I have just visited a jobbing plater who still dips racks by hand and can no longer find people for it. He wants a straight rack-plating line: tanks in a row, loading at one end, unloading at the other. Two rail-running gantry hoists serve it, each lifting two flight bars at once and handing over mid-line.

**The work.** Each hoist lifts 300 kg, counting bars, racks and liquid. Racks are up to 2.1 m wide and hang up to 1.2 m below the bar. He needs at least 35 process stations. Three baths plate at 12 V DC, 2000 A each. He wants at least 20 m/min along the line and 9 m/min up and down, stopping within 10 mm of a station.

**The hall.** We get 45 m by 5 m, with 4.2 m clear height. The slab takes 15 t of dry equipment. Staff walk along both sides and need 450 mm past a moving hoist. The air is wet and acid, so electrics are IP55. Supplies are 380 V three-phase, water at 3 bar and oil-free air at 6 bar. Each rinse tank needs 12 l/min of water, and every tank 40 m³/h of air.

**Not ours.** Rectifiers, anodes, heaters and racks come with his process. A panel builder supplies the control cabinet.

**Business.** We sell about ten lines a year, each to order, and the next customer will want another sequence of baths. Works cost should stay under 1.2 million yuan. Wearing parts must be obtainable locally.

**Shop.** We weld steel and plastics, mill and turn up to 1.5 m, cut and fold sheet, saw, bend tube and paint. Local firms cast, forge, mould, extrude, cut gears and plate for us.

**Design reasoning**

## What the hoist has to carry

The lift beam with its guides and hooks is estimated at 45 kg. With 300 kg of payload the lift pulls 345 × 9.81 = 3.38 kN. An empty hoist is estimated at 480 kg, so a laden one weighs 780 kg and puts an average of 1.91 kN on each of four wheels.

A rack hanging 1.2 m has to pass over bars already standing in the tanks, whose tops are at 1530 mm. With the carried bar's underside at 2765 mm, 35 mm remains. The bar then goes down 1285 mm to its saddles, and the hooks drop another 115 mm to get clear. With 40 mm of over-run at the top, the stroke is 1440 mm.

## Four choices that fix the layout

| Question | Taken | Rejected | Why |
|---|---|---|---|
| Hoist rails | On our own posts, 1.78 m up and 3.2 m apart | Hung from the roof | The roof would carry 1.6 t of moving hoists, and the brief gives only a slab load |
| Lifting member | Two polyester belts, 50 × 2 mm | Roller chain | Chain needs oil above the baths |
| Travel drive | One gearmotor and a cross shaft | A motor on each side | The cost aim: a second motor needs its own inverter and must be kept in step |
| Tanks | 20 mm polypropylene in steel girths | Lined 5 mm steel | 25 m² × 39 kg/m² × 13 tanks is 13 t of steel, nearly the whole slab limit |

Each tank holds three stations at 790 mm pitch. Thirteen tanks give 39 stations, and a different bath sequence is a different order of the same tanks.

## Keeping soft tanks straight

At 400 mm above the floor, water presses with 8.1 kPa. Over the 790 mm between partitions, a 20 mm side would see 0.0081 × 790² / 12 ÷ (20² / 6) = 6.3 MPa, too much for years in polypropylene. Steel girths at 300 and 690 mm cut the span to 390 mm and the stress there to about 1.5 MPa, once the wall rests on them. Warm polypropylene creeps faster, so the buyer's bath temperatures are needed to check this. The two outer walls of the row have only the upper girth and are 40 mm thick. Rims stand 10 mm apart, because a tank grows 7.4 mm in 20 K.

## Rails, carriages and portal

The rails are 80 × 80 × 5 tube on posts 2 m apart. Two wheels 910 mm apart bend one span by 1.14 kN m, or about 35 MPa. Guide rollers run on the right rail only, so an error in gauge cannot jam the hoist.

The winding shaft's bearings are bolted to the uprights. Belt load therefore goes straight down the 250 × 70 × 6 channels, and the top beam mainly holds them apart. Each foot has four M16 bolts in slots and two dowels, reamed once the portal is plumb.

## The two axes

| | Travel | Lift |
|---|---|---|
| Motor, worm ratio | 0.55 kW, 30:1 | 1.5 kW, 60:1 |
| Needed | 780 kg × 0.21 m/s² + 2% rolling = 317 N | 3.38 kN × 78 mm = 264 N m |
| Given | 80 N m / 80 mm = 1000 N | 400 N m |
| Speed at 1400 rpm | 23.5 m/min | 10.6 m/min at the smallest winding radius, 72 mm |
| Holding | 7.5 N m brake | 20 N m brake × 60 = 1200 N m |

**Travel.** An 08B chain takes 80 N m / 42.6 mm = 1.9 kN against its 18 kN. The driven wheels carry half the weight, so they need a friction of only 0.08. At rated torque the 25 mm cross shaft lets the far wheel lag by 2.9 mm. The stopping ramp lasts 1.9 s, about one swing of the racks.

**Lift.** Each belt carries 1.69 kN against 30 kN. A 45 mm bar turns both spools. It is cross-pinned to them and to the gearbox, so nothing can slip between brake and load. Both long shafts are plain bright bar, because our lathe and mill stop at 1.5 m.

## Bars that find their own seats

Saddles are 90° V's, 70 mm wide at the mouth, and the shoe's flat tip is 16 mm wide. A bar still slides home from 27 mm off. In the plating tanks the right-hand saddles are brass on a copper bar. The anode bar carries 1000 A each way from its middle, 1.25 A/mm² in 10 × 80 mm, and up to 2.5 beside the first rail's hole. Laminate discs and bushes insulate the hooks.

## Making ten a year

No moulds or dies pay at this number, so nearly everything is cut from stock.

| Pieces | Material | Process and what it asks |
|---|---|---|
| Carriages, uprights, top beams, decks | S235 | Laser and fold; open channels, long edges broken |
| Rails, posts, girths, cross members, railings | S235; cross girths, railing and grab posts S355 | Sawn sections, square or mitred ends |
| Flanges, gussets, guards | S235 | Laser; flat outlines, guards also folded; tumbled |
| Axles, hubs, bearing housings | C45 | Turned, axles and hubs keyed, zinc plated with seats masked |
| Winding and cross shafts | C45 | Sawn bright bar, cross-drilled |
| Tanks, saddles, water pipes | PP | Sawn, saddles also milled, then welded |
| Hooks, belt clamps, guide bars | 304 | Laser or sawn; belt clamps also milled |
| Sliders; guide rollers | Acetal | Milled; turned |
| Flight bars, busbars | Copper | Sawn, drilled, silver-soldered |

Gearmotors, bearings, tyres, belts, chain, valves and switches are catalogue goods; the lift gearbox is ordered with a longer, cross-drilled hollow shaft.

## Water, air and cables

A 4.5 mm orifice at 3 bar passes about 14.5 l/min (coefficient 0.62). Air for 13 tanks is 520 m³/h, or 74 m³/h at 6 bar, and runs at 36 m/s in a 27 mm bore. I estimate 3 bar lost out and back. The spargers need only 0.2 bar behind their throttles.

Each hoist has its own festoon of fifteen loops with four 10 mm cables, fed from its own end. Bunched loops hang down to 2.7 m above the floor, which is only 1.6 m above the deck, so the track and its masts stand outside the right railing. The masts beside the railing are tied to its posts at handrail height. The cables cross the walkway below the towing arm, 2.1 m above the deck, where a slotted plate keeps them from sagging. They go down beside the lift motor and end in a box on the right upright. Laser switches keep the hoists apart, and a stop cord runs along each row of posts.

## Assembly and service

1. Weld and paint the frames; fit wheels and axles in the carriages.
2. Join the carriages with the cross members and cross shaft.
3. Fit spools, winding shaft and lift beam in the portal; lower it between the carriages, plumb, bolt and ream. Then fit gearmotors, chain, switches and junction box.
4. On site, weld posts and girths, set the tanks, then add pipes, rails, walkways and festoon masts.
5. Lower the hoists onto the rails, then fit the anti-derail plates and festoons.

A belt is changed through the plugged hole above its spool. The rear couplings slide back to free an axle.

## Check against the brief

| Target | Verdict |
|---|---|
| 300 kg a hoist | Met: 264 of 400 N m; four hooks take two flight bars |
| Racks 2.1 × 1.2 m | Width met: 2.37 m between air lance and water spout. Height to be tested: only 35 mm over bars standing in the tanks, before the carried bar's sag (about 10 mm) and the rack hooks. If they use it up, the portal must grow; the hall leaves 0.5 m |
| 35 stations, three plating baths | Met: 39, three of the tanks for plating |
| 12 V, 2000 A a bath | Not met as drawn: the feed tabs run at 3.3 A/mm² (2000 A in 60 × 10 mm), and handbooks give such a bar about 1000 A. They must be thicker; the contacts heat too, and are to be tested |
| 20 and 9 m/min | Met: 23.5 and 10.6 |
| Stop within 10 mm | To be tested; 5 mm expected |
| Hand-over mid-line | Met: both hoists reach from 13.9 to 21.3 m, with a loading stand at one end and an unloading stand at the other |
| 45 × 5 × 4.2 m | Met: 40.0 × 4.72 × 3.69 m, with the festoon masts outside the railing |
| 15 t dry | Not shown: 12 to 14 t is an estimate. The parts' masses must be added up before release, and the buyer asked whether rectifiers and anodes share the slab |
| 450 mm past a hoist | Met: 520 mm on the left and 500 mm on the right, where the festoon loops hang outside the railing |
| 380 V, IP55 | 380 V met; IP55 met by motors, box and switches, to be confirmed for feed connector and stop button |
| 12 l/min of water | Met by calculation: about 14 at the last tank |
| 40 m³/h of air a tank | To be tested |
| Other bath sequences; local wearing parts | Met: repeated tanks; wearing parts bought or simply machined |
| 1.2 million yuan | Not costed; single travel motor, stock sections and plain shafts serve it, but the parts list must be priced before release |

Weak spots, still open:

- Neither hoist can serve the whole line if the other fails. The buyer must say whether he can wait for a repair.
- A portal and its carriages are a matched set after reaming, so a spare must be reamed in place.
- Under rated load a slider's foot may use 1.9 of its 2.5 mm of play, an estimate still to be tested. If it needs more, the lift beam's tube must be stiffer.

design.py (build123d, millimetres) builds the pieces and their assembly, and ends with product, the parts list, where each made piece names the folder of its shop programs. Part 1 of 5:

FILE: design.py
"""Electroplating line with two twin-bar portal hoists. X runs across the line, Y along it; the near hoist stands at y = 0."""
import math
from collections import defaultdict
from types import SimpleNamespace as Sizes

from build123d import *


EX, EY, EZ = Vector(1, 0, 0), Vector(0, 1, 0), Vector(0, 0, 1)
BOTH = (-1, 1)
LEFT, RIGHT = FRONT, REAR = BOTH
STANDING = (Align.CENTER, Align.CENTER, Align.MIN)
PLATE_T, BEND_R = 6, 8
LEAD_IN = 0.6  # chamfer on turned edges
EDGE_BREAK = 0.5  # chamfer on the open cut edges of pieces that are too long for the tumbler
SLIP, PRESS = 0.03, 0.015  # taken off a sliding seat; added to a bearing journal (k6)
CLEAR = {4: 4.5, 5: 5.5, 6: 6.6, 8: 9, 10: 11, 12: 13.5, 16: 17.5}  # ISO 273 medium
PITCH = {4: 0.7, 5: 0.8, 6: 1, 8: 1.25, 10: 1.5, 12: 1.75, 16: 2}
HEXAGON = {6: (10, 4, 5.2), 8: (13, 5.3, 6.8), 10: (16, 6.4, 8.4), 12: (18, 7.5, 10.8), 16: (24, 10, 14.8)}  # across flats, head, nut
WASHER = {8: (16, 8.4, 1.6), 10: (20, 10.5, 2), 12: (37, 13, 3), 16: (30, 17, 3)}  # ISO 7089; M12 to ISO 7093
CAP_HEAD = {4: 7, 5: 8.5, 6: 10, 8: 13, 10: 16, 12: 18}
KEY = {25: Sizes(w=8, h=7, shaft=4, hub=3.3), 35: Sizes(w=10, h=8, shaft=5, hub=3.3)}  # DIN 6885


def box_tube(w, h, wall):
    return {"type": "box", "w": w, "h": h, "wall": wall, "r": 2 * wall}


def round_tube(d, wall):
    return {"type": "tube", "d": d, "wall": wall}


def flat_bar(w, h):
    return {"type": "rect", "w": w, "h": h}


def round_bar(d):
    return {"type": "round", "d": d}


# ---------------------------------------------------------------- runway
RAIL_X, RAIL_TOP, RAIL_W = 1600, 1780, 80
RAIL_TUBE, RAIL_L, RAILS, RAIL_START = box_tube(RAIL_W, RAIL_W, 5), 6000, 6, -1000
RAIL_END, RAIL_UNDER = RAIL_START + RAILS * RAIL_L, RAIL_TOP - RAIL_W
LINE_MID = (RAIL_START + RAIL_END) / 2
POST_X, POST_W, POST_L, POST_PITCH = 1605, 40, 60, 2000  # set outward, so that the anti-derail plates pass
POST_TUBE = box_tube(POST_W, POST_L, 4)
SOLE_W, SOLE_L, SOLE_T, ANCHOR_X = 160, 80, 12, 58  # floor plates under the posts, for M12 anchors set on site
STOP_W, STOP_H, STOP_SLOPE = 50, 175, 25
STOP_BAR = flat_bar(STOP_W, STOP_W)
BUFFER_D, BUFFER_H, BUFFER_STUD, BUFFER_Z = 40, 30, 8, 1835
FLAG_T, FLAG_L, FLAG_Z = 10, 380, 1723  # one for each station, outside the right rail
FLAG_BAR = flat_bar(FLAG_T, 25)
LIMIT_ZS, OVERTRAVEL = (FLAG_Z, 1757), 60  # inside the left rail each hoist has its own row of limit flags, which trip this far past its end stations
CORD_Z, CORD_OUT, CORD_D, CORD_SWITCH, CORD_SCREW = 1670, 25, 4, (40, 100, 70), 40  # a stop cord along each row of posts

# ---------------------------------------------------------------- tanks, stands and pipes
TANKS, STATION_PITCH, TANK_X, TANK_T, RIM_TOP = 13, 790, 1275, 20, 1375
SIDE_RIM_W, CROSS_RIM_W, RIM_H = 100, 100, 60
RIM_L, RIM_GAP = 3 * STATION_PITCH + CROSS_RIM_W, 10  # a tank grows 7.4 mm in 20 K
TANK_L, TANK_PITCH, TANK_WALL_H = 3 * STATION_PITCH + TANK_T, RIM_L + RIM_GAP, RIM_TOP - RIM_H - TANK_T
TANK_YS = [LINE_MID + (k - TANKS // 2) * TANK_PITCH for k in range(TANKS)]
PALE_ZONES = ((1500, 3350), (5600, 7600), (11300, 13400), (18000, 25800))  # walls of natural polypropylene
FLOOR_SHEET, WALL_SHEET, WALL_MID = flat_bar(TANK_L / 2, TANK_T), flat_bar(TANK_T, TANK_WALL_H), TANK_T + TANK_WALL_H / 2
GIRTH_W, GIRTH_H, GIRTH_Z, GIRTH_L, GIRTHS = 40, 60, 690, 4620, 7  # a steel ladder round the tanks takes the liquid's pressure
LOW_GIRTH_Z, LOW_GIRTH_L, END_WALL_T = 300, 4590, 40  # a second ladder relieves the floor seams; the row's two outer walls have no low rung, and are thicker
END_WALL_SHEET = flat_bar(END_WALL_T, TANK_WALL_H)
SIDE_GIRTH_TUBE, CROSS_GIRTH_TUBE = box_tube(GIRTH_W, GIRTH_H, 2), box_tube(80, GIRTH_H, 4)
GIRTH_IN = TANK_X + 3  # the tanks drop in freely, and bear on it when they are filled
SIDE_RIM_BAR, CROSS_RIM_BAR = flat_bar(SIDE_RIM_W, RIM_H), flat_bar(CROSS_RIM_W, RIM_H)
SADDLE_W, SADDLE_H, SADDLE_T, SADDLE_V, SADDLE_ROOT_R, SADDLE_SCREW = 80, 100, 40, 35, 7, 22
STAND_W, STAND_POST_Y, STAND_TAB_H, STAND_SCREWS, ACCESS_D = 60, -260, 140, (85, 120), 16
STAND_TUBE = box_tube(STAND_W, STAND_W, 3)
STAND_END = TANK_YS[0] - RIM_L / 2 - PLATE_T
PAD_T = (CROSS_RIM_W - TANK_T) / 2  # brings the tank's corner out flush with its rim
PAD_BAR = flat_bar(PAD_T, STAND_W)
BRACKET_TOP, BRACKET_L, U_BOLT_D, U_BOLT_LEG, U_BOLT_THREAD = 555, 290, 6, 42, 20
PIPE_L, PIPE_Y, PIPE_CAP_L = TANK_PITCH, 800, 40  # one length of each run to a tank
MAIN_D, MAIN_X, MAIN_RIGHT_X, MAIN_END_Y, MAIN_STUB, ELBOW_R = 90, -2130, 1470, -400, 220, 90
WATER_D, WATER_X, WATER_Y, WATER_FEED_L = 63, 1800, -150, 900
AIR_D, AIR_WALL, AIR_XS, AIR_Y, AIR_R, VALVE_AT = 32, 2.5, (-2036, -1960), 815, 80, (1370, 300, 420)
MAIN_TUBE, WATER_TUBE, AIR_TUBE = round_tube(MAIN_D, 5), round_tube(WATER_D, 4), round_tube(AIR_D, AIR_WALL)
MAIN_Z, AIR_Z, AIR_LOW, AIR_JOINT_Y = BRACKET_TOP + MAIN_D / 2, BRACKET_TOP + AIR_D / 2, MAIN_D + AIR_D / 2, 1080
MAIN_Y, WATER_Z = PIPE_Y + ELBOW_R, BRACKET_TOP + WATER_D / 2
AIR_ROUTE = [(AIR_XS[0], AIR_JOINT_Y, AIR_Z), (AIR_XS[0], AIR_Y, AIR_Z), (AIR_XS[0], AIR_Y, AIR_LOW),
             (VALVE_AT[0], AIR_Y, AIR_LOW), (*VALVE_AT[:2], AIR_LOW), VALVE_AT]
# The straight runs under each walkway: piece, x, start, diameter.
PIPE_RUNS = {LEFT: [("Air header", AIR_XS[1], AIR_JOINT_Y, AIR_D), ("Air pipe", AIR_XS[0], AIR_JOINT_Y, AIR_D), ("Main pipe", MAIN_X, MAIN_Y, MAIN_D)],
             RIGHT: [("Water pipe", WATER_X, WATER_Y + WATER_FEED_L, WATER_D)]}
# Water falls over the rim into a tank's last compartment, runs against the work through low holes in the partitions, and overflows from the first.
# The valve's orifice passes 15 l/min at 3 bar; the overflow takes 50 l/min before the bath reaches the rim
INLET_D, INLET_Y, INLET_LEG, AIR_GAP, ORIFICE_D, UNDERFLOW_Z = 25, 750, 60, 50, 4.5, 45
RISER_X, SPOUT_X, NECK_H, NECK_R, VALVE_L, VALVE_SOCKET = 1385, 1195, 50, 40, 150, 20
INLET_TUBE, SPOUT_Z = round_tube(INLET_D, 3), RIM_TOP + AIR_GAP
STAY_BAR, STAY_Z = flat_bar(50, TANK_T), 1230  # riser and branch swing about this stay as the water pipe grows
OVERFLOW_D, OVERFLOW_Y, OVERFLOW_Z, OVERFLOW_LEG = 40, -STATION_PITCH, 1230, 90
OVERFLOW_TUBE, OVERFLOW_X, OVERFLOW_LOW = round_tube(OVERFLOW_D, 4), TANK_T - TANK_X - OVERFLOW_LEG, MAIN_Z + MAIN_D / 3 + OVERFLOW_LEG
DRAIN_TUBE, DRAIN_Y, DRAIN_L = round_tube(40, 4), -STATION_PITCH, 200  # a spent bath is pumped from here to its own treatment
# Works air runs out along the line and back through the header. Each tank's valve throttles it into a lance, a manifold and three spargers.
BRANCH_D, BRANCH_Y, BRANCH_Z, BRANCH_R, LANCE_Y, LANCE_TOP = 16, -700, 800, 50, -1080, 1345
BRANCH_TUBE = round_tube(BRANCH_D, 1.5)
BRANCH_ROUTE = [(AIR_XS[1], BRANCH_Y, AIR_Z + AIR_D / 4), (AIR_XS[1], BRANCH_Y, BRANCH_Z), (-RISER_X, BRANCH_Y, BRANCH_Z),
                (-RISER_X, LANCE_Y, BRANCH_Z), (-RISER_X, LANCE_Y, LANCE_TOP - VALVE_L + VALVE_SOCKET)]
MANIFOLD_D, MANIFOLD_YS, SET_IN = 40, (LANCE_Y - 25, STATION_PITCH + 25), 10  # its branches end SET_IN from its axis
SPARGER_D, SPARGE_HOLE, SPARGE_PITCH, SPARGE_HOLES, SPARGER_FOOT_XS = 20, 2, 100, 23, (0, 1100)
MANIFOLD_TUBE, SPARGER_TUBE, SPARGER_FOOT_BAR = round_tube(MANIFOLD_D, 4), round_tube(SPARGER_D, 2), flat_bar(TANK_T, 40)
LANCE_L, SPARGER_L = LANCE_TOP - UNDERFLOW_Z - SET_IN, SPARGE_HOLES * SPARGE_PITCH
# A plating tank has brass saddles on a cathode bar, and an anode rail on each side of each station. It is only topped up, and has no way into the main.
PLATING_TANKS, ANODE_D, ANODE_Y, ANODE_Z, ANODE_HOLE = (1, 3, 5), 40, 335, 1270, 46
ANODE_TUBE, ANODE_YS = round_tube(ANODE_D, 5), [k * STATION_PITCH + end * ANODE_Y for k in (-1, 0, 1) for end in BOTH]
BUS_T, CATHODE_W, CATHODE_L, ANODE_BUS_L, BUS_SCREW_Y = 10, 60, 2000, 2330, 260  # on the right side
CATHODE_BAR, ANODE_BAR, CATHODE_X = flat_bar(CATHODE_W, BUS_T), flat_bar(BUS_T, 80), TANK_X + (CATHODE_W - SADDLE_T) / 2
TAB_L, TAB_LAP, TAB_HOLES = 130, 50, (75, 110)  # for the M12 lugs of the rectifier's cables

# ---------------------------------------------------------------- walkways and stairs
WALK_START, BAY, BAYS = {LEFT: -40, RIGHT: 80}, {LEFT: 1920, RIGHT: 2000}, {LEFT: 17, RIGHT: 16}  # with half a bay more at each end
BALUSTERS = 8  # baluster pitches in a bay
DECK_TOP, DECK_W, DECK_LIP, DECK_T, DECK_R, HANDRAIL_TOP = 1110, 590, 50, 4, 4, 2000
FRAME_W, BALUSTER_W, TIE_W, MAST_W = 30, 16, 20, 40
FRAME_TUBE, BALUSTER_TUBE = box_tube(FRAME_W, FRAME_W, 2), box_tube(BALUSTER_W, BALUSTER_W, 1.5)
TIE_TUBE, MAST_TUBE = box_tube(TIE_W, TIE_W, 2), box_tube(MAST_W, FRAME_W, 3)
RAILING_TUBE, END_RAIL_ZS = box_tube(FRAME_W, FRAME_W, 3), (1380, 1650)  # two rails close each walkway's far end
DECK_IN = POST_X + POST_W / 2
GRAB_IN = DECK_IN - FRAME_W / 2  # the grab posts reach under the rail
DECK_OUT = DECK_IN + DECK_W
BRACKET_START = {LEFT: -DECK_OUT, RIGHT: DECK_IN}
STAIR_IN = DECK_IN + DECK_T + FRAME_W  # the inner stringer passes the rail's end post
TREADS, GOING, TREAD_W, TREAD_LIP = 5, 195, 200, 30
RISE = DECK_TOP / (TREADS + 1)
STAIR_ANGLE = math.degrees(math.atan2(RISE, GOING))
STRINGER_TOP = DECK_TOP - 25  # where the stringer's axis meets its post
STRINGER_L = STRINGER_TOP / math.sin(math.radians(STAIR_ANGLE))

# ---------------------------------------------------------------- festoon
TRACK_X, TRACK_Z, TRACK_W, TRACK_H, TRACK_T, TRACK_SLOT = 2350, 3530, 30, 32, 2, 10  # outside the railing, because its loops hang at head height
MAST_IN = TRACK_X + 80  # the masts stand beyond the track, so that the towing arms pass
TRACK_START, TRACK_L, TRACKS, HANGER_T, HANGER_L = -2000, 4000, 10, 3, 30
COUPLER_T, COUPLER_L = 2.5, 150  # one over each joint of the track
HANGER_YS = range(TRACK_START + 500, TRACK_START + TRACKS * TRACK_L, BAY[RIGHT] // 2)
CARRIER_Z = TRACK_Z + TRACK_H + HANGER_T + FRAME_W / 2
MAST_H = CARRIER_Z + FRAME_W / 2
LOOPS, LOOP_LOW, LOOP_R, TROLLEY_L, TROLLEY_DROP, TOW_DROP, TROLLEY_WHEEL = 15, 2700, 30, 70, 85, 220, 27
POWER_D, SIGNAL_D, FESTOON_XS = 10, 5, (-18, -6, 6, 18)
TOW_Y, TOW_Z, TOW_X, TOW_FOOT, TOW_SCREW = 250, 3420, 1473, (52, 120), 42  # towing arm
CROSSING_ZS, CROSSING_END = [TRACK_Z - TOW_DROP - 50 - 12 * k for k in range(4)], 1640  # the cables cross above head height, to beside the lift motor
CABLE_HANGER_X, CABLE_HANGER_W, CABLE_HANGER_LOW, CABLE_SLOT = 1980, 60, CROSSING_ZS[-1] - 14, 14
CABLE_HANGER_H = TOW_Z - FRAME_W / 2 - CABLE_HANGER_LOW
FEED_Z, FEED_BOX, FEED_SCREW, FEED_PAD_T, FEED_EARTH = 2950, (70, 44, 110), 65, 8, 150  # connector on the end mast

# ---------------------------------------------------------------- carriages and travel drive
CARRIAGE_L, CARRIAGE_W, CARRIAGE_H, CARRIAGE_TOP, CARRIAGE_END_T = 1100, 160, 165, 1955, 10
CARRIAGE_LOW, CARRIAGE_IN, CARRIAGE_OUT = CARRIAGE_TOP - CARRIAGE_H, RAIL_X - CARRIAGE_W / 2, RAIL_X + CARRIAGE_W / 2
WHEEL_Y, WHEEL_D, WHEEL_W, HUB_D, HUB_L, WHEEL_BORE, HUB_PLAY = 455, 160, 60, 130, 70, 35, 0.07  # wheels
AXLE_Z = RAIL_TOP + WHEEL_D / 2
WHEEL_BEARING, ROLLER_BEARING = Sizes(bore=25, ring=33.6, d=52, w=15), Sizes(bore=12, ring=18.4, d=32, w=10)  # 6205-2RS and 6201-2RS
JOURNAL, BEARING_AT, KEY_L = WHEEL_BEARING.bore, 66, 50  # from the wheel's middle to each bearing
AXLE_HALF = BEARING_AT + WHEEL_BEARING.w
SEAT_D, SPIGOT_L, CAP_D, CAP_T, CAP_PCD = 64, 16, 95, 8, 80
# Turned pieces are lists of (diameter, length), from z = 0 up.
HOUSING_OUT, HOUSING_IN = [(SEAT_D - 2 * SLIP, SPIGOT_L), (CAP_D, CAP_T)], [(WHEEL_BEARING.d, 16.4), (46, 3.6)]
HOUSING_SHIM_T = 1  # chosen from 0 to 2, to leave 0.4 of end play a side in the carriage as welded
OPEN_HOUSING_IN = [*HOUSING_IN, (27, 4)]
HUB_OUT, HUB_IN = [(60, 5), (HUB_D - 0.1, WHEEL_W), (60, 5)], [(WHEEL_BORE, HUB_L)]
IDLER_AXLE = [(JOURNAL + PRESS, WHEEL_BEARING.w), (31, 23), (42, 8), (WHEEL_BORE - HUB_PLAY, HUB_L - 1), (JOURNAL + PRESS, 47)]
AXLE_TAIL = 79  # to the coupling
DRIVE_AXLE = [(JOURNAL - SLIP, AXLE_TAIL), *IDLER_AXLE]
SPACER_L = BEARING_AT - HUB_L / 2
SPACER_OUT, SPACER_IN = [(42, 8), (32, SPACER_L - 8)], [(25.2, SPACER_L)]
COUPLING_X, COUPLING_D, COUPLING_L = RAIL_X - AXLE_HALF - AXLE_TAIL, 50, 120  # they slide back to free a rear axle
CROSS_SHAFT_D, CROSS_SHAFT_L = JOURNAL, 2 * COUPLING_X - 2  # bright bar h9
CROSS_PIN_D, CROSS_PIN_L, CROSS_PIN_X = 8, COUPLING_D, COUPLING_X - COUPLING_L / 4  # the shaft is too long for the mill, so it is pinned
PILLOW = Sizes(height=36.5, length=84, width=38, bolts=56, tapped=15, ring=34, ring_ends=(-14.3, 19.8), set_screw=15.5)  # UCPA205
CROSS_W, CROSS_H, CROSS_T = 160, 80, 4  # open below
CROSS_CHANNEL = {"type": "channel", "w": CROSS_W, "h": CROSS_H, "wall": CROSS_T}
CROSS_Y = (CARRIAGE_L - CROSS_W) / 2
PACKER_TUBE, PACKER_L = round_tube(22, 5), CARRIAGE_TOP - CROSS_T - AXLE_Z - PILLOW.height
FLANGE_T, FLANGE_W, FLANGE_H, FLANGE_NOTCH = 10, 205, 150, 100
FLANGE_BOLTS = [(y, z) for y in (367, 527) for z in (1828, 1915)]
ROLLER_Y, ROLLER_D, ROLLER_H, ROLLER_LIP, ROLLER_PLAY = 505, 50, 18, 3, 0.75
ROLLER_X = (RAIL_W + ROLLER_D) / 2 + ROLLER_PLAY
ROLLER_OUT, ROLLER_IN = [(ROLLER_D, ROLLER_H)], [(ROLLER_BEARING.d - 0.09, ROLLER_H - ROLLER_LIP), (26, ROLLER_LIP)]
LUG, LUG_T, ROLLER_DROP = (44, 50), 12, 13
ROLLER_SPACER_OUT, ROLLER_SPACER_IN = [(18, ROLLER_DROP)], [(12.2, ROLLER_DROP)]
CATCH_Y, CATCH_W, CATCH_T, CATCH_R, CATCH_TOE, CATCH_H, CATCH_BOLT_Y = 270, 100, 10, 16, 66, 145, 30  # anti-derail plates
CATCH_LOW, WALL_SCREW_Z = RAIL_UNDER - CATCH_T - 1.5, 1815
# The first station switch meets a flag 370 mm ahead and starts a ramp of 1.9 s, one swing of the racks, which leaves them still; both together
# stop the hoist within 5 mm. Each switch is on the right wall of its carriage, and has here that carriage's side and its y
SENSOR_Y = FLAG_L / 2 - 5
SENSORS = {"front station": (RIGHT, -SENSOR_Y), "rear station": (RIGHT, SENSOR_Y), "overtravel": (LEFT, SENSOR_Y)}
SENSOR_W, SENSOR_EDGE, SENSOR_SCREW_Y, SENSOR_SLOT = 60, 20, 15, 16
PROX_D, PROX_L, PROX_THREAD, PROX_GAP = 18, 40, 37, 4.5  # M18 x 1, short body
CROSS_CLEAT_XS, CROSS_CLEAT_Y = (-1290, -430, 430, 1290), 419  # under the rear cross member
# The travel gearbox stands in the right carriage, with its motor above it, and drives the rear axle by an ISO 606 08B-1 chain
CHAIN = Sizes(pitch=12.7, links=48, roller=8.5, inside=7.75, width=17, height=11.8)
TEETH, TOOTH_W, SPROCKET_TIP, SPROCKET_HUB, SPROCKET_L, SPROCKET_SCREW = 21, 7.2, 90, 44, 21, 6
PITCH_R, CHAIN_CENTRES = CHAIN.pitch / 2 / math.sin(math.pi / TEETH), CHAIN.pitch * (CHAIN.links - TEETH) / 2
GEAR_Z, CHAIN_TAKE_UP, SHAFT_HOLE = 1890, 4, 36
CHAIN_SLOPE = math.degrees(math.asin((GEAR_Z - AXLE_Z) / CHAIN_CENTRES))
GEAR_Y = WHEEL_Y - CHAIN_CENTRES * math.cos(math.radians(CHAIN_SLOPE))
SPROCKET_RING = (33, 25.3, (SPACER_L - SPROCKET_L) / 2)
SPROCKET_X, SPROCKET_KEY_L, GEAR_KEY_L = RAIL_X + HUB_L / 2 + SPROCKET_RING[2], 20, 100

# ---------------------------------------------------------------- portal
PORTAL_TOP, UPRIGHT_LOW, UPRIGHT_W, UPRIGHT_LIP = 3690, 1640, 250, 70
PORTAL_GAP = 5  # to each carriage; slots for the foot bolts take up the weldments' error
WEB_OUT = CARRIAGE_IN - PORTAL_GAP
WEB_IN, LIP_X = WEB_OUT - PLATE_T, WEB_OUT - UPRIGHT_LIP
TOP_H, TOP_T, TOP_R, GUSSET = 170, 4, 5, 180
FOOT_L, FOOT_W, FOOT_T, FOOT_RUN, FOOT_RISE = 150, UPRIGHT_W - 2 * (BEND_R + PLATE_T), 20, 140, 195
FOOT_SLOPE_L = math.hypot(FOOT_RUN, FOOT_RISE)
DOWEL_D = 10  # ISO 2338 m6
FOOT_BOLTS, FOOT_DOWELS = [(x, y) for x in (-35, 35) for y in (-80, 80)], [(0, -45), (0, 45)]  # about the carriage's middle
SIGN, SIGN_T = (210, 216), 2
SIGN_SCREWS = [(u * (SIGN[0] / 2 - 12), v * (SIGN[1] / 2 - 24)) for u in BOTH for v in BOTH]
GUIDE_W, GUIDE_T, GUIDE_LOW, GUIDE_L, GUIDE_PITCH, GUIDE_SINK = 30, 25, 1696, 1680, 400, 1
GUIDE_BAR = flat_bar(GUIDE_T, GUIDE_W)
GUIDE_SCREWS = [GUIDE_L / 2 + k * GUIDE_PITCH for k in range(-2, 3)]
ANGLE_W, ANGLE_T, ANGLE_L, ANGLE_SCREW, ANGLE_HOLE = 50, 8, 130, 50, 30  # lift stops
STOP_ANGLE = {"type": "angle", "w": ANGLE_W, "h": ANGLE_W, "wall": ANGLE_T}

# ---------------------------------------------------------------- lift beam and flight bars
BEAM_Z, LIFT_DOWN, LIFT_UP, BEAM_TUBE = 3245, 1400, 40, round_tube(38, 7)
HEAD_W, HEAD_IN, HEAD_OUT = 60, 1320, 1453
HEAD_TUBE = box_tube(HEAD_W, HEAD_W, 4)
END_T, END_W, WING_W, WING_H, VANE_W, VANE_T = 8, 90, 192, 40, 30, 4  # end plate of the beam; a vane on its wing works the switches
SLIDER_T, SLIDER_W, SLIDER_L, SLIDER_BACK, SLIDER_PLAY = 32, 76, 280, 16.5, 1  # the slot is deep enough for the loaded beam to bow
SLIDER_SHIM_T = 4  # chosen from 0 to 8, to leave 2.5 in front of each guide; under rated load a slider's foot swings out 1.9
SLIDER_LOW = UPRIGHT_LOW + ANGLE_T + BUFFER_H + LIFT_DOWN
SLIDER_SCREWS = [(u, v) for u in (30, SLIDER_L - 30) for v in (-26, 26)]
UPPER_STOP = SLIDER_LOW + SLIDER_L + LIFT_UP + BUFFER_H + ANGLE_T
SWITCH_X, SWITCH_ZS = 1467, (BEAM_Z - LIFT_DOWN, BEAM_Z, BEAM_Z + 45)  # bottom, top, final limit
FRAME_X, BASE_Z, BASE_L, BASE_H, STRUT_ANGLE, STRUT_FOOT = 1350, 2985, 440, 25, 40, 175
BASE_TOP = BASE_Z + BASE_H / 2
BAR_Y, PICKUP_X, PIN_Z, PIN_D, PIN_L = 160, 1270, 3010, 30, 46
COLLAR_D, COLLAR_T = 42, 6  # on the pin's end; it keeps the pin in its hook
HOOK_W, HOOK_T, HOOK_V, HOOK_UNDER, HOOK_SCREW = 96, 8, 35, 20, 32  # hooks
HOOK_LUG, INSULATOR_D, INSULATOR_T, BUSH_D, BUSH_T = (22, 25), 32, 4, 13, 2  # a hook is bolted to two lugs of the base, over discs of laminate
HOOK_SEATS = [(end * BAR_Y + k * HOOK_SCREW, FRAME_W / 2 + HOOK_LUG[1]) for end in BOTH for k in BOTH]
BAR_Z, BAR_L, BAR_T, BAR_H = 2790, 2840, 25, 50
FLIGHT_BAR, PICKUP_T, PICKUP_W = flat_bar(BAR_T, BAR_H), 15, 40
PICKUP_BAR, PICKUP_FOOT_T, PICKUP_SCREWS = flat_bar(PICKUP_T, PICKUP_W), 10, (-30, 75)
PICKUP_LOW = BAR_Z + BAR_H / 2 + PICKUP_FOOT_T
SHOE_L, SHOE_V, SHOE_W, SHOE_H = 70, 40, 64, 32  # a 90 degree wedge whose flanks meet SHOE_V below the bar
SHOE_BAR = {"type": "polygon", "outline": [(SHOE_W / 2, 0), (-SHOE_W / 2, 0), (-SHOE_W / 2, SHOE_W / 2 - SHOE_V),
                                           (SHOE_H - SHOE_V, -SHOE_H), (SHOE_V - SHOE_H, -SHOE_H), (SHOE_W / 2, SHOE_W / 2 - SHOE_V)]}
LOCATOR_W, LOCATOR_H, LOCATOR_X = 20, 70, TANK_X - SADDLE_T / 2 - 2  # wedges that centre the bar between its saddles
LOCATOR_BAR = flat_bar(LOCATOR_W, BAR_T)
CONTACT_W, CONTACT_T, CONTACT_H = 70, 10, 100
CONTACT_BAR = flat_bar(CONTACT_W, CONTACT_T)
SET_DOWN = (BAR_Z - BAR_H / 2 - SHOE_V) - (RIM_TOP + SADDLE_H - SADDLE_V)  # the lift's way until the shoes sit in their saddles

# ---------------------------------------------------------------- lift drive
WIND_Y, WIND_Z, WIND_D, WIND_PLAY, WIND_PIN = 25, 3590, 45, 0.05, 12  # one length of bright bar h9; it is too long for lathe and mill, so it is pinned
BELT_X, BELT_W, BELT_T, DEAD_TURNS, LIVE_TURNS = 1385, 50, 2, 3, 3
CORE_D, CORE_W, CORE_FLAT, CHEEK_D, CHEEK_T, CHEEK_SEAT, BOSS_D, BOSS_L = 130, 54, 55, 180, 5, 100, 75, 26
SPOOL_L = BOSS_L + 2 * CHEEK_T + CORE_W
SPOOL_OUT = [(BOSS_D, BOSS_L), (CHEEK_SEAT - 0.3, CHEEK_T), (CORE_D, CORE_W), (CHEEK_SEAT - 0.3, CHEEK_T)]
SPOOL_IN, SPOOL_MID = [(WIND_D + WIND_PLAY, SPOOL_L)], BOSS_L + CHEEK_T + CORE_W / 2
SPOOL_PIN_X = BELT_X - SPOOL_MID + BOSS_L / 2
KEEPER_T, KEEPER_SCREW, HAND_HOLE = 6, 14, 50  # a belt is changed through the plugged hole above its spool
KEEPER_BAR = flat_bar(KEEPER_T, 25)
BELT_Y = WIND_Y - CORE_D / 2 - (DEAD_TURNS + LIVE_TURNS + 0.5) * BELT_T - 0.1
WIND_R = CORE_D / 2 + (DEAD_TURNS + LIVE_TURNS / 2 + 0.5) * BELT_T  # mean winding radius
CLAMP_W, CLAMP_T, CLAMP_H, CLAMP_LOW, CLAMP_PLATE_T, HEM_H = 90, 25, 60, 3330, 10, 18
JAW_H, JAW_FOOT, JAW_THREAD = 120, 40, 28  # the jaw is stepped, so that the belt lies on the axis of the levelling bolt in its foot
CLAMP_BAR, JAW_LOW, JAW_STEP = flat_bar(CLAMP_T, JAW_H), CLAMP_LOW + CLAMP_H - JAW_H, (CLAMP_T + BELT_T) / 2
CLAMP_SCREWS = [(u, v) for u in (-32, 32) for v in (-16, 16)]
BELT_LUG, BELT_LUG_Z = (60, 46), 3225
OVAL = Sizes(bolts=148, length=188, d=108, plate=18, boss=38, ring=57, ring_l=52)  # UCFL209
ARM_T, ARM_GAP, ARM_EYE, COVER_T = 8, 32, 54, 8
RUBBER_D, RUBBER_BORE, RUBBER_L = 30, 20, 16  # a rubber bush in the torque arm lets the gearbox follow its shaft
ANCHOR_L = ARM_GAP + (ARM_T + RUBBER_L) / 2
ANCHOR_OUT, ANCHOR_IN = [(RUBBER_D, ANCHOR_L - RUBBER_L), (RUBBER_BORE, RUBBER_L)], [(CLEAR[12], ANCHOR_L)]
COVER_OUT, COVER_IN = [(150, COVER_T), (74, 28)], [(64, 31)]
# Worm gearmotors with IEC B5 motors. "anchor" is the torque arm's bolt from the output axis: towards the worm, towards the motor.
TRAVEL = Sizes(name="Travel", ratio=30, centres=50, half=60, width=92, face=80, bore=25, hub=45, worm=26, barrel=64, pcd=85, screw=8,
               motor=156, body=175, cowl=95, rotor=74, shaft=19, newton_metres=80, kg=(2.3, 0.9, 0.3, 7.5, 2.8, 2.2, 0.4))
LIFT = Sizes(name="Lift", ratio=60, centres=90, half=100, width=130, face=135, bore=WIND_D + SLIP, hub=60, worm=40, barrel=90, pcd=130, screw=10,
             anchor=(-105, 135), motor=176, body=225, cowl=110, rotor=88, shaft=24, newton_metres=400, kg=(8.0, 4.5, 1.0, 13.0, 5.0, 3.6, 0.5))
B5_D, B5_PCD, B5_T, MOTOR_WALL, FINS, FIN_H = 200, 165, 10, 14, 20, 10
TERMINAL_BOX, TERMINAL_Z = (50, 90, 90), 75
HUB_NOSE, ENCODER_D, ENCODER_L, ENCODER_STUB = 28, 50, 36, (10, 20)
LIFT_GEAR_X = WEB_OUT + ARM_GAP + ARM_T + LIFT.width / 2
GEAR_PIN_X, WIND_START = LIFT_GEAR_X + (LIFT.width + HUB_NOSE) / 2, 3 - WEB_IN
WIND_L = GEAR_PIN_X + HUB_NOSE / 2 - WIND_START
TRAVEL_GEAR_X = SPROCKET_X - TRAVEL.width / 2
GEAR_SPACER_L = SPROCKET_X - TRAVEL.width - CARRIAGE_IN - PLATE_T
GEAR_SPACER_OUT, GEAR_SPACER_IN = [(108, GEAR_SPACER_L)], [(50, GEAR_SPACER_L)]
SHAFT_HEAD_L, GEAR_KEY_X = 20, TRAVEL_GEAR_X + 22
SPROCKET_SHAFT, SPROCKET_SHAFT_X = [(32, SHAFT_HEAD_L), (TRAVEL.bore - SLIP, 122)], SPROCKET_X - TRAVEL.width - SHAFT_HEAD_L
BELT_GUIDE_Z, BELT_GUIDE_W, BELT_SLOT = 3470, 72, (56, 20)
SLACK, SLACK_Y, SLACK_SCREW = (40, 60, 24), 25, 12  # slack-belt switch

# ---------------------------------------------------------------- junction box
BOX_Y, BOX_Z, BOX_W, BOX_H, BOX_D, BOX_T = 10, 2775, 200, 250, 76, 4
BOX_SCREWS = [(u * (BOX_W / 2 - 12), v * (BOX_H / 2 + 10)) for u in BOTH for v in BOTH]  # in lugs outside the sealed room
LID_SCREWS = [(u * (BOX_W / 2 - 9), v * (BOX_H / 2 - 9)) for u in BOTH for v in BOTH]
STRIP, STRIP_SCREWS, STRIP_LOW, BUTTON_D, BUTTON_V = (162, 46, 50), [(-88, 0), (88, 0)], 14, 22, -75
# Glands: along the box, out from the upright, top (1) or bottom (-1), thread.
FESTOON_GLANDS = [(u, 54, 1, 16) for u in (-35, 0, 35, 70)]
GLAND = {"lift motor": (-70, 54, 1, 16), "lift encoder": (-70, 24, 1, 12), "earth": (-45, 24, 1, 12),
         "slack": (-10, 24, 1, 12), "final": (20, 24, 1, 12), "top": (50, 24, 1, 12),
         "front station": (-60, 25, -1, 12), "rear station": (-36, 25, -1, 12), "encoder": (-12, 25, -1, 12),
         "travel motor": (12, 25, -1, 16), "bottom": (36, 25, -1, 12), "overtravel": (60, 25, -1, 12)}
EARTH_Y, EARTH_Z, LUG_EYE_T, LUG_REACH = BOX_Y + GLAND["earth"][0], 3040, 2, 22
CLEAT, CLEAT_WAYS = (44, 14, 10), (-17, -9, 9, 17)
CLEAT_X, CLEAT_ZS, WALL_CLEAT = 1480, (2020, 2170, 3060), (-26, 1915)  # on the upright's rear flange; on the carriage's outer wall
GLANDS = [*FESTOON_GLANDS, *GLAND.values()]
CONDUIT_TUBE, CONDUIT_LOW, CONDUIT_L, GROMMET_T, GROMMET_L = box_tube(50, 150, 3), 2330, 200, 1.5, 10
# A laser distance switch in a side of the box looks at the other hoist's box, and trips 370 mm before the buffers meet.
RANGER_VS, RANGER_OUT, RANGER_IN = {FRONT: -55, REAR: -90}, 50, 30

# Where each hoist stands, how far its lift is down, where its festoon is fed, the height of its limit flags, and its end that faces the other.
HOISTS = {"near": Sizes(y=0, down=0, feed_y=-1280, mast=0, limit_z=LIMIT_ZS[0], facing=REAR),
          "far": Sizes(y=22400, down=LIFT_DOWN, feed_y=36300, mast=-1, limit_z=LIMIT_ZS[1], facing=FRONT)}
MAST_YS = [WALK_START[RIGHT] + bays * BAY[RIGHT] for bays in (-1, *[k + 0.5 for k in range(BAYS[RIGHT] + 3)])]
SHARED_ZONE = 8500  # how far the far hoist comes towards the near end
HOIST_REACH = CARRIAGE_L / 2 + BUFFER_H
ZONES = {"near": (RAIL_START + HOIST_REACH, HOISTS["far"].y - CARRIAGE_L - BUFFER_H), "far": (HOISTS["far"].y - SHARED_ZONE, RAIL_END - HOIST_REACH)}
PAYLOAD_KG, MOTOR_RPM = 300, 1400

STEEL, STRONG_STEEL, SHAFT_STEEL, STAINLESS, ACETAL = "mild steel S235", "structural steel S355", "steel C45", "stainless steel 304", "acetal (POM)"
YELLOW, STAND_GREY, MOTOR_GREY, FLOOR_GREY = "#e6ad10 paint", "#3c4c68 paint", "#8796a8 paint", "#8fa0ac paint"
TANK_DARK, RIM_GREY, NATURAL, PIPE_WHITE, WEBBING = "#0c1020 plastic", "#7fa3b5 plastic", "#d9dcd8 plastic", "#c9d8e4 plastic", "#303848 plastic"
PRIMER, GIRTH_DARK, GIRTH_PALE, COPPER = "#66789a paint", "#26344c paint", "#7fa3b5 paint", "#5e3026 copper"
BRASS, LAMINATE, ZINC, BLACK_ZINC, PIPE_GREY = "brass CW617N", "phenolic laminate", "zinc steel", "#2c3038 zinc steel", "#46526a plastic"


# ================================================================ features shared by the pieces
def at(x, y, z, axis=EZ, across=None):
    """The place whose Z lies along axis and whose X lies along across."""
    if across is None:
        across = EY if abs(axis.X) > 0.99 else EX
    return Plane((x, y, z), x_dir=across, z_dir=axis).location


def flat(x, y, z, u, v, thickness):
    """The place of a plate with X along u and Y along v, and the middle of its thickness on the point."""
    return at(x, y, z, u.cross(v), u) * Pos(0, 0, -thickness / 2)


def bolt_circle(d, count=4, start=45):
    return [(d / 2 * math.cos(a), d / 2 * math.sin(a)) for a in (math.radians(start + k * 360 / count) for k in range(count))]


def rods(d, length, way, spots, mode=Mode.ADD):
    """Cylinders that start at the spots and run along way."""
    with Locations(*[at(*spot, way) for spot in spots]):
        Cylinder(d / 2, length, align=STANDING, mode=mode)


def holes(d, depth, way, spots):
    rods(d, depth, way, spots, Mode.SUBTRACT)


def slots(width, travel, depth, way, along, spots):
    """Long holes that let a screw move by travel each way."""
    for spot in spots:
        with BuildSketch(Plane(spot, x_dir=along, z_dir=way)) as slot:
            SlotCenterToCenter(2 * travel, width)
        extrude(slot.sketch, depth, dir=way, mode=Mode.SUBTRACT)


def blind_threads(d, depth, way, spots):
    """Tapped holes: the thread, three pitches of core hole beyond it, and the drill's point."""
    core, drilled = d - PITCH[d], depth + 3 * PITCH[d]
    holes(d, depth, way, spots)
    holes(core, drilled, way, spots)
    with Locations(*[at(*(Vector(spot) + way * drilled), way) for spot in spots]):
        Cone(core / 2, 0, 0.3 * core, align=STANDING, mode=Mode.SUBTRACT)


def sunk_holes(d, way, spots, deeper=0):
    """Through holes for ISO 10642 screws that go in along way."""
    with Locations(*[at(*spot, -way) for spot in spots]):
        CounterSinkHole(CLEAR[d] / 2, 1.12 * d + deeper, counter_sink_angle=90)


def disc(d, z0, z1, mode=Mode.ADD):
    rods(d, z1 - z0, EZ, [(0, 0, z0)], mode)


def block(xs, ys, zs, mode=Mode.ADD):
    with Locations((xs[0], ys[0], zs[0])):
        Box(xs[1] - xs[0], ys[1] - ys[0], zs[1] - zs[0], align=Align.MIN, mode=mode)


def span(width, middle=0):
    return middle - width / 2, middle + width / 2


def hexagon(flats, z0, z1, mode=Mode.ADD):
    with BuildSketch(Plane.XY.offset(z0)) as outline:
        RegularPolygon(flats / 2, 6, major_radius=False)
    extrude(outline.sketch, z1 - z0, mode=mode)


def keyseat(d, z, length):
    """A round-ended seat on the +X side of a shaft along Z."""
    with BuildSketch(Plane((d / 2 - KEY[d].shaft, 0, z), x_dir=EZ, z_dir=EX)) as slot:
        SlotOverall(length, KEY[d].w)
    extrude(slot.sketch, KEY[d].h, mode=Mode.SUBTRACT)


def keyway(d, z0, z1):
    block((0, d / 2 + KEY[d].hub), span(KEY[d].w), (z0, z1), Mode.SUBTRACT)


def section(stock):
    """The cross-section of a stock bar or tube."""
    s = Sizes(**stock)
    with BuildSketch() as shape:
        if s.type == "box":
            RectangleRounded(s.w, s.h, s.r)
            RectangleRounded(s.w - 2 * s.wall, s.h - 2 * s.wall, s.r - s.wall, mode=Mode.SUBTRACT)
        elif s.type == "tube":
            Circle(s.d / 2)
            Circle(s.d / 2 - s.wall, mode=Mode.SUBTRACT)
        elif s.type == "round":
            Circle(s.d / 2)
        elif s.type == "rect":
            Rectangle(s.w, s.h)
        elif s.type == "channel":
            Rectangle(s.w, s.h, align=(Align.CENTER, Align.MIN))
            with Locations((0, s.wall)):
                Rectangle(s.w - 2 * s.wall, s.h, align=(Align.CENTER, Align.MIN), mode=Mode.SUBTRACT)
        elif s.type == "angle":
            Polygon((0, 0), (s.w, 0), (s.w, s.wall), (s.wall, s.wall), (s.wall, s.h), (0, s.h), align=None)
        else:
            Polygon(*s.outline, align=None)
    return shape.sketch


def sawn(stock, length, start=0, end=0):
    """A length of stock along Z from 0, with its ends mitred about Y."""
    over = 2 * stock.get("w", 0)
    with BuildPart() as bar:
        extrude(Pos(0, 0, -over * bool(start)) * section(stock), length + over * (bool(start) + bool(end)), dir=EZ)
        for z, mitre, keep in ((0, start, Keep.TOP), (length, end, Keep.BOTTOM)):
            if mitre:
                split(bisect_by=Plane((0, 0, z), z_dir=(-math.tan(math.radians(mitre)), 0, 1)), keep=keep)
    return bar.part


def dressed_length(stock, length):
    """A sawn bar or tube with the edges of both ends broken; where two lengths butt, the weld fills the groove."""
    with BuildPart() as bar:
        add(sawn(stock, length))
        chamfer(bar.edges().filter_by(Plane.XY), EDGE_BREAK)
    return bar.part


def plate(w, h, thickness, corner=0, drilled=()):
    """A rectangular plate about its middle, from z = 0; drilled lists (diameter, points)."""
    with BuildPart() as sheet:
        with BuildSketch():
            if corner:
                RectangleRounded(w, h, corner)
            else:
                Rectangle(w, h)
            for d, points in drilled:
                with Locations(*points):
                    Circle(d / 2, mode=Mode.SUBTRACT)
        extrude(amount=thickness)
    return sheet.part


def folded_channel(xs, width, height, thickness, radius):
    """A channel along X that lies on its web, with the flanges up."""
    with BuildPart() as channel:
        with BuildSketch(Plane.YZ.offset(xs[0])):
            with Locations((0, height)):
                RectangleRounded(width, 2 * height, radius + thickness)
                RectangleRounded(width - 2 * thickness, 2 * (height - thickness), radius, mode=Mode.SUBTRACT)
                Rectangle(2 * width, 2 * height, align=(Align.CENTER, Align.MIN), mode=Mode.SUBTRACT)
        extrude(amount=xs[1] - xs[0])
    return channel.part


def dressed_channel(xs, width, height, thickness, radius, open_ends=()):
    """A folded channel with the edges of its lips broken, and those of the ends at the x of open_ends."""
    with BuildPart() as channel:
        add(folded_channel(xs, width, height, thickness, radius))
        edges = channel.edges().filter_by(Axis.X).group_by(Axis.Z)[-1]
        for x in open_ends:
            edges += channel.edges().filter_by_position(Axis.X, *span(EDGE_BREAK, x))
        chamfer(edges, EDGE_BREAK)
    return channel.part


def folded_angle(width, toe, height, thickness, radius):
    """An angle along X with its heel on the origin: the toe along +Y, the other leg up."""
    with BuildPart() as angle:
        with BuildSketch(Plane.YZ):
            with Locations((toe, height)):
                RectangleRounded(2 * toe, 2 * height, radius + thickness)
                RectangleRounded(2 * (toe - thickness), 2 * (height - thickness), radius, mode=Mode.SUBTRACT)
            Rectangle(toe, height, align=Align.MIN, mode=Mode.INTERSECT)
        extrude(amount=width / 2, both=True)
    return angle.part


def contour(steps, inside=False, through=True):
    """The (radius, z) points of a stepped shaft or bore, with a lead-in on every edge that stands out."""
    metal, points, z = (1 if inside else -1), [], 0
    for k, (d, length) in enumerate(steps):
        first = k == 0 or (steps[k - 1][0] - d) * metal > 3 * LEAD_IN
        last = through if k == len(steps) - 1 else (steps[k + 1][0] - d) * metal > 3 * LEAD_IN
        points += [(d / 2 + metal * LEAD_IN, z), (d / 2, z + LEAD_IN)] if first else [(d / 2, z)]
        z += length
        points += [(d / 2, z - LEAD_IN), (d / 2 + metal * LEAD_IN, z)] if last else [(d / 2, z)]
    return points


def length_of(steps):
    return sum(length for _, length in steps)


def turned(outer, inner=()):
    """A piece turned about Z from its outer steps and the steps of its bore."""
    with BuildPart() as piece:
        with BuildSketch(Plane.XZ):
            Polygon((0, 0), *contour(outer), (0, length_of(outer)), align=None)
            if inner:
                bore = contour(inner, True, length_of(inner) == length_of(outer))
                Polygon((0, 0), *bore, (0, length_of(inner)), align=None, mode=Mode.SUBTRACT)
        revolve(axis=Axis.Z)
    return piece.part


# ================================================================ made pieces: carriages and travel drive
def carriage(side):
    """Lies on its back: X along the rail, Y across the line, Z down."""
    inner, outer = -side * CARRIAGE_W / 2, side * CARRIAGE_W / 2
    axle, screws = CARRIAGE_TOP - AXLE_Z, CARRIAGE_TOP - WALL_SCREW_Z
    with BuildPart() as piece:
        add(dressed_channel(span(CARRIAGE_L - 2 * CARRIAGE_END_T), CARRIAGE_W, CARRIAGE_H, PLATE_T, BEND_R))
        holes(SEAT_D, CARRIAGE_W, EY * side, [(end * WHEEL_Y, inner, axle) for end in BOTH])
        holes(6, CARRIAGE_W, EY * side, [(end * WHEEL_Y + u, inner, axle + v) for end in BOTH for u, v in bolt_circle(CAP_PCD)])
        holes(CLEAR[10], PLATE_T, EY * side, [(end * y, inner, CARRIAGE_TOP - z) for end in BOTH for y, z in FLANGE_BOLTS])
        holes(CLEAR[10], PLATE_T, EY * side, [(end * CATCH_Y + k * CATCH_BOLT_Y, inner, screws) for end in BOTH for k in BOTH])
        slots(CLEAR[16], PORTAL_GAP - 1, PLATE_T, EZ, EY, [(y, x, 0) for x, y in FOOT_BOLTS])
        holes(DOWEL_D, PLATE_T, EZ, [(y, x, 0) for x, y in FOOT_DOWELS])
        holes(6, PLATE_T, -EY, [(y + k * SENSOR_SCREW_Y, CARRIAGE_W / 2, screws) for truck, y in SENSORS.values() if truck == side for k in BOTH])
        if side == RIGHT:
            output = CARRIAGE_TOP - GEAR_Z
            holes(5, PLATE_T, -EY, [(WALL_CLEAT[0], outer, CARRIAGE_TOP - WALL_CLEAT[1])])
            slots(CLEAR[8], CHAIN_TAKE_UP, PLATE_T, EY, EX, [(GEAR_Y + u, inner, output + v) for u, v in bolt_circle(TRAVEL.pcd)])
            holes(SHAFT_HOLE, PLATE_T, EY, [(GEAR_Y, inner, output)])
            front, back = GEAR_Y - TRAVEL.centres - TRAVEL.barrel / 2, GEAR_Y + TRAVEL.half
            with BuildSketch(), Locations(((front + back) / 2, 0)):  # the gearbox is lowered through this window
                RectangleRounded(back - front + 2 * (CHAIN_TAKE_UP + 1), TRAVEL.width + 4, 6)
            extrude(amount=PLATE_T, mode=Mode.SUBTRACT)
    return piece.part


def make_left_carriage():
    return carriage(LEFT)


def make_right_carriage():
    return carriage(RIGHT)


def channel_lid(width, height, thickness):
    """Closes the end of a folded channel; Y runs from the open side to the web."""
    with BuildPart() as piece:
        with BuildSketch() as outline:
            Rectangle(width, height, align=(Align.CENTER, Align.MIN))
            fillet(outline.vertices().group_by(Axis.Y)[-1], BEND_R + PLATE_T)
        extrude(amount=thickness)
    return piece.part


def make_carriage_front():
    return channel_lid(CARRIAGE_W, CARRIAGE_H, CARRIAGE_END_T)


def make_carriage_back():
    with BuildPart() as piece:
        add(make_carriage_front())
        holes(8, CARRIAGE_END_T, EZ, [(0, BUFFER_Z - CARRIAGE_LOW, 0)])
    return piece.part


def make_roller_lug():
    return plate(*LUG, LUG_T, 4, [(12, [(0, 0)])])


def make_guide_roller():
    return turned(ROLLER_OUT, ROLLER_IN)


def make_roller_spacer():
    return turned(ROLLER_SPACER_OUT, ROLLER_SPACER_IN)


def make_wheel_hub():
    with BuildPart() as piece:
        add(turned(HUB_OUT, HUB_IN))
        keyway(WHEEL_BORE, 0, HUB_L)
    return piece.part


# Keyseats: (shaft diameter, middle along the shaft, length).
IDLER_SEATS = [(WHEEL_BORE, AXLE_HALF, KEY_L)]
LEFT_SEATS = [(JOURNAL, COUPLING_L / 4, KEY_L), (WHEEL_BORE, AXLE_TAIL + AXLE_HALF, KEY_L)]
RIGHT_SEATS = [*LEFT_SEATS, (JOURNAL, SPROCKET_X + SPROCKET_L / 2 - COUPLING_X, SPROCKET_KEY_L + KEY[JOURNAL].w)]
SPROCKET_SEATS = [(TRAVEL.bore, GEAR_KEY_X - SPROCKET_SHAFT_X, GEAR_KEY_L)]


def keyed(blank, seats):
    with BuildPart() as piece:
        add(blank)
        for seat in seats:
            keyseat(*seat)
    return piece.part


def make_idler_axle():
    return keyed(turned(IDLER_AXLE), IDLER_SEATS)


def make_left_drive_axle():
    return keyed(turned(DRIVE_AXLE), LEFT_SEATS)


def make_right_drive_axle():
    return keyed(turned(DRIVE_AXLE), RIGHT_SEATS)


def make_sprocket_shaft():
    return keyed(turned(SPROCKET_SHAFT), SPROCKET_SEATS)


def make_sprocket_ring():
    return ring(*SPROCKET_RING)


def make_hub_ring():
    """Lies between wheel and sprocket, and lets the sprocket's key through."""
    with BuildPart() as piece:
        add(ring(SPROCKET_HUB, *SPROCKET_RING[1:]))
        block((0, JOURNAL / 2 + KEY[JOURNAL].hub), span(KEY[JOURNAL].w + 1), (0, SPROCKET_RING[2]), Mode.SUBTRACT)
    return piece.part


def make_gearbox_spacer():
    with BuildPart() as piece:
        add(turned(GEAR_SPACER_OUT, GEAR_SPACER_IN))
        holes(CLEAR[8], GEAR_SPACER_L, EZ, [(u, v, 0) for u, v in bolt_circle(TRAVEL.pcd)])
    return piece.part


def make_cross_shaft():
    with BuildPart() as piece:
        add(sawn(round_bar(CROSS_SHAFT_D), CROSS_SHAFT_L))
        holes(CROSS_PIN_D, CROSS_SHAFT_D, EX, [(-CROSS_SHAFT_D / 2, 0, z) for z in span(2 * CROSS_PIN_X, CROSS_SHAFT_L / 2)])
    return piece.part


def make_wheel_spacer():
    return turned(SPACER_OUT, SPACER_IN)


def housing(bore):
    with BuildPart() as piece:
        add(turned(HOUSING_OUT, bore))
        holes(CLEAR[6], CAP_T, EZ, [(u, v, SPIGOT_L) for u, v in bolt_circle(CAP_PCD)])
    return piece.part


def make_closed_housing():
    return housing(HOUSING_IN)


def make_open_housing():
    return housing(OPEN_HOUSING_IN)


def make_housing_shim():
    with BuildPart() as piece:
        add(ring(CAP_D, SEAT_D + 0.5, HOUSING_SHIM_T))
        holes(CLEAR[6], HOUSING_SHIM_T, EZ, [(u, v, 0) for u, v in bolt_circle(CAP_PCD)])
    return piece.part


def make_front_cross_member():
    return sawn(CROSS_CHANNEL, 2 * (CARRIAGE_IN - FLANGE_T))


def make_rear_cross_member():
    with BuildPart() as piece:
        add(make_front_cross_member())
        holes(CLEAR[10], CROSS_T, EY, [(CROSS_Y - y, 0, CARRIAGE_IN - FLANGE_T) for y in span(PILLOW.bolts, WHEEL_Y)])
        holes(5, CROSS_T, EY, [(CROSS_Y - CROSS_CLEAT_Y, 0, CARRIAGE_IN - FLANGE_T + x) for x in CROSS_CLEAT_XS])
    return piece.part

def make_cross_flange():
    """About the axle, which passes through its notch."""
    with BuildPart() as piece:
        with BuildSketch():
            with Locations((CARRIAGE_L / 2 - WHEEL_Y, CARRIAGE_TOP - AXLE_Z)):
                Rectangle(FLANGE_W, FLANGE_H, align=Align.MAX)
            Circle(FLANGE_NOTCH / 2, mode=Mode.SUBTRACT)
            Rectangle(FLANGE_NOTCH, FLANGE_H, align=(Align.CENTER, Align.MAX), mode=Mode.SUBTRACT)
        extrude(amount=FLANGE_T)
        holes(CLEAR[10], FLANGE_T, EZ, [(y - WHEEL_Y, z - AXLE_Z, 0) for y, z in FLANGE_BOLTS])
    return piece.part


def make_bearing_packer():
    return sawn(PACKER_TUBE, PACKER_L)


def make_derail_guard():
    with BuildPart() as piece:
        add(folded_angle(CATCH_W, CATCH_TOE, CATCH_H, CATCH_T, CATCH_R))
        holes(CLEAR[10], CATCH_T, EY, [(k * CATCH_BOLT_Y, 0, WALL_SCREW_Z - CATCH_LOW) for k in BOTH])
    return piece.part


def make_sensor_bracket():
    """About its lower hole; the slots set the stopping point."""
    rise = WALL_SCREW_Z - FLAG_Z
    with BuildPart() as piece:
        with BuildSketch():
            with Locations((0, rise / 2)):
                RectangleRounded(SENSOR_W, rise + 2 * SENSOR_EDGE, 8)
            with Locations(*[(0, z - FLAG_Z) for z in LIMIT_ZS]):
                Circle(PROX_D / 2, mode=Mode.SUBTRACT)
            with Locations(*[(k * SENSOR_SCREW_Y, rise) for k in BOTH]):
                SlotOverall(SENSOR_SLOT, CLEAR[6], mode=Mode.SUBTRACT)
        extrude(amount=PLATE_T)
    return piece.part


def make_lift_torque_arm():
    reach, big, small = math.hypot(*LIFT.anchor), LIFT.pcd / 2 + 2 * LIFT.screw, ARM_EYE / 2
    heading, spread = math.atan2(LIFT.anchor[1], LIFT.anchor[0]), math.acos((big - small) / reach)
    below, above = (Vector(math.cos(heading + k * spread), math.sin(heading + k * spread)) for k in BOTH)
    eye = Vector(LIFT.anchor)
    with BuildPart() as piece:
        with BuildSketch():
            with BuildLine():
                Line(below * big, eye + below * small)
                ThreePointArc(eye + below * small, eye * (1 + small / reach), eye + above * small)
                Line(eye + above * small, above * big)
                ThreePointArc(above * big, eye * (-big / reach), below * big)
            make_face()
            Circle(LIFT.hub / 2 + 3, mode=Mode.SUBTRACT)
        extrude(amount=ARM_T)
        holes(CLEAR[LIFT.screw], ARM_T, EZ, [(u, v, 0) for u, v in bolt_circle(LIFT.pcd)])
        holes(RUBBER_D, ARM_T, EZ, [(*LIFT.anchor, 0)])
    return piece.part


def make_anchor_sleeve():
    return turned(ANCHOR_OUT, ANCHOR_IN)


def make_lift_shaft_cover():
    """It also keeps the gearbox's cross pin from working out."""
    with BuildPart() as piece:
        add(turned(COVER_OUT, COVER_IN))
        holes(CLEAR[LIFT.screw], COVER_T, EZ, [(u, v, 0) for u, v in bolt_circle(LIFT.pcd, 2)])
    return piece.part


# ================================================================ made pieces: portal and lift drive
def upright(side):
    """Lies on its web: X up from its foot, Z towards the middle of the line."""
    def in_web(d, spots):
        holes(d, PLATE_T, EZ, [(z - UPRIGHT_LOW, side * y, 0) for y, z in spots])

    def in_rear_flange(d, spots):
        holes(d, PLATE_T, -EY, [(z - UPRIGHT_LOW, UPRIGHT_W / 2, WEB_OUT - x) for x, z in spots])

    with BuildPart() as piece:
        add(dressed_channel((0, PORTAL_TOP - TOP_T - UPRIGHT_LOW), UPRIGHT_W, UPRIGHT_LIP, PLATE_T, BEND_R, open_ends=[0]))
        in_web(6, [(0, GUIDE_LOW + z) for z in GUIDE_SCREWS])
        in_web(6, [(k * ANGLE_SCREW, z) for k in BOTH for z in (UPRIGHT_LOW + ANGLE_HOLE, UPPER_STOP - ANGLE_HOLE)])
        in_web(CLEAR[16], [(WIND_Y, z) for z in span(OVAL.bolts, WIND_Z)])
        if side == RIGHT:
            in_web(WIND_D + 5, [(WIND_Y, WIND_Z)])
            in_web(CLEAR[12], [(WIND_Y + LIFT.anchor[0], WIND_Z - LIFT.anchor[1])])
            in_web(5, [(BOX_Y + u, BOX_Z + v) for u, v in BOX_SCREWS])
            in_web(6, [(EARTH_Y, EARTH_Z)])
            in_rear_flange(5, [(CLEAT_X, z) for z in CLEAT_ZS])
            in_rear_flange(PROX_D, [(SWITCH_X, z) for z in SWITCH_ZS])
            in_rear_flange(6, [(TOW_X, TOW_Z + k * TOW_SCREW) for k in BOTH])
    return piece.part


def make_left_upright():
    return upright(LEFT)


def make_right_upright():
    return upright(RIGHT)


def make_upright_cap():
    return channel_lid(UPRIGHT_W, UPRIGHT_LIP, TOP_T)


def make_top_beam():
    with BuildPart() as piece:
        add(dressed_channel(span(2 * LIP_X), UPRIGHT_W, TOP_H, TOP_T, TOP_R))
        holes(HAND_HOLE, TOP_T, EZ, [(x, -WIND_Y, 0) for x in span(2 * BELT_X)])
    return piece.part


def triangle(run, rise, thickness):
    with BuildPart() as piece:
        with BuildSketch():
            Polygon((0, 0), (run, 0), (0, rise), align=None)
        extrude(amount=thickness)
    return piece.part


def make_gusset():
    return triangle(GUSSET, GUSSET, TOP_T)


def make_belt_guide():
    with BuildPart() as piece:
        add(plate(BELT_GUIDE_W, UPRIGHT_W - 2 * TOP_T, PLATE_T, drilled=[(5, [(k * SLACK_SCREW, SLACK_Y) for k in BOTH])]))
        with BuildSketch(), Locations((0, WIND_Y - WIND_R)):
            RectangleRounded(*BELT_SLOT, 3)
        extrude(amount=PLATE_T, mode=Mode.SUBTRACT)
    return piece.part


def make_foot_plate():
    middle = RAIL_X - WEB_OUT - FOOT_L / 2
    return plate(FOOT_L, FOOT_W, FOOT_T, drilled=[(16, [(middle + x, y) for x, y in FOOT_BOLTS]), (DOWEL_D, [(middle + x, y) for x, y in FOOT_DOWELS])])


def make_foot_cheek():
    return triangle(FOOT_RUN, FOOT_RISE, PLATE_T)


def make_left_foot_face():
    return plate(FOOT_SLOPE_L, FOOT_W, TOP_T, drilled=[(4, SIGN_SCREWS)])


def make_right_foot_face():
    return plate(FOOT_SLOPE_L, FOOT_W, TOP_T)


def make_name_plate():
    return plate(*SIGN, SIGN_T, 4, [(CLEAR[4], SIGN_SCREWS)])


def make_conduit():
    return sawn(CONDUIT_TUBE, CONDUIT_L)


def make_guide_rail():
    with BuildPart() as piece:
        add(sawn(GUIDE_BAR, GUIDE_L))
        sunk_holes(6, EX, [(-GUIDE_T / 2, 0, z) for z in GUIDE_SCREWS], GUIDE_SINK)
    return piece.part


def make_stop_angle():
    """The leg along X carries the buffer, the leg along Y lies on the upright."""
    with BuildPart() as piece:
        add(sawn(STOP_ANGLE, ANGLE_L))
        holes(8, ANGLE_T, EY, [(ANGLE_HOLE, 0, ANGLE_L / 2)])
        holes(CLEAR[6], ANGLE_T, EX, [(0, ANGLE_HOLE, ANGLE_L / 2 + k * ANGLE_SCREW) for k in BOTH])
    return piece.part


def make_winding_shaft():
    with BuildPart() as piece:
        add(sawn(round_bar(WIND_D), WIND_L))
        holes(WIND_PIN, WIND_D, EX, [(-WIND_D / 2, 0, x - WIND_START) for x in (-SPOOL_PIN_X, SPOOL_PIN_X, GEAR_PIN_X)])
    return piece.part


def make_spool():
    with BuildPart() as piece:
        add(turned(SPOOL_OUT, SPOOL_IN))
        block((-CORE_D, -CORE_FLAT), span(CORE_D), (0, SPOOL_L), Mode.SUBTRACT)  # the flat for the belt's end
        blind_threads(6, 15, EX, [(-CORE_FLAT, 0, SPOOL_MID + k * KEEPER_SCREW) for k in BOTH])
        holes(WIND_PIN, BOSS_D, EX, [(-BOSS_D / 2, 0, BOSS_L / 2)])
    return piece.part
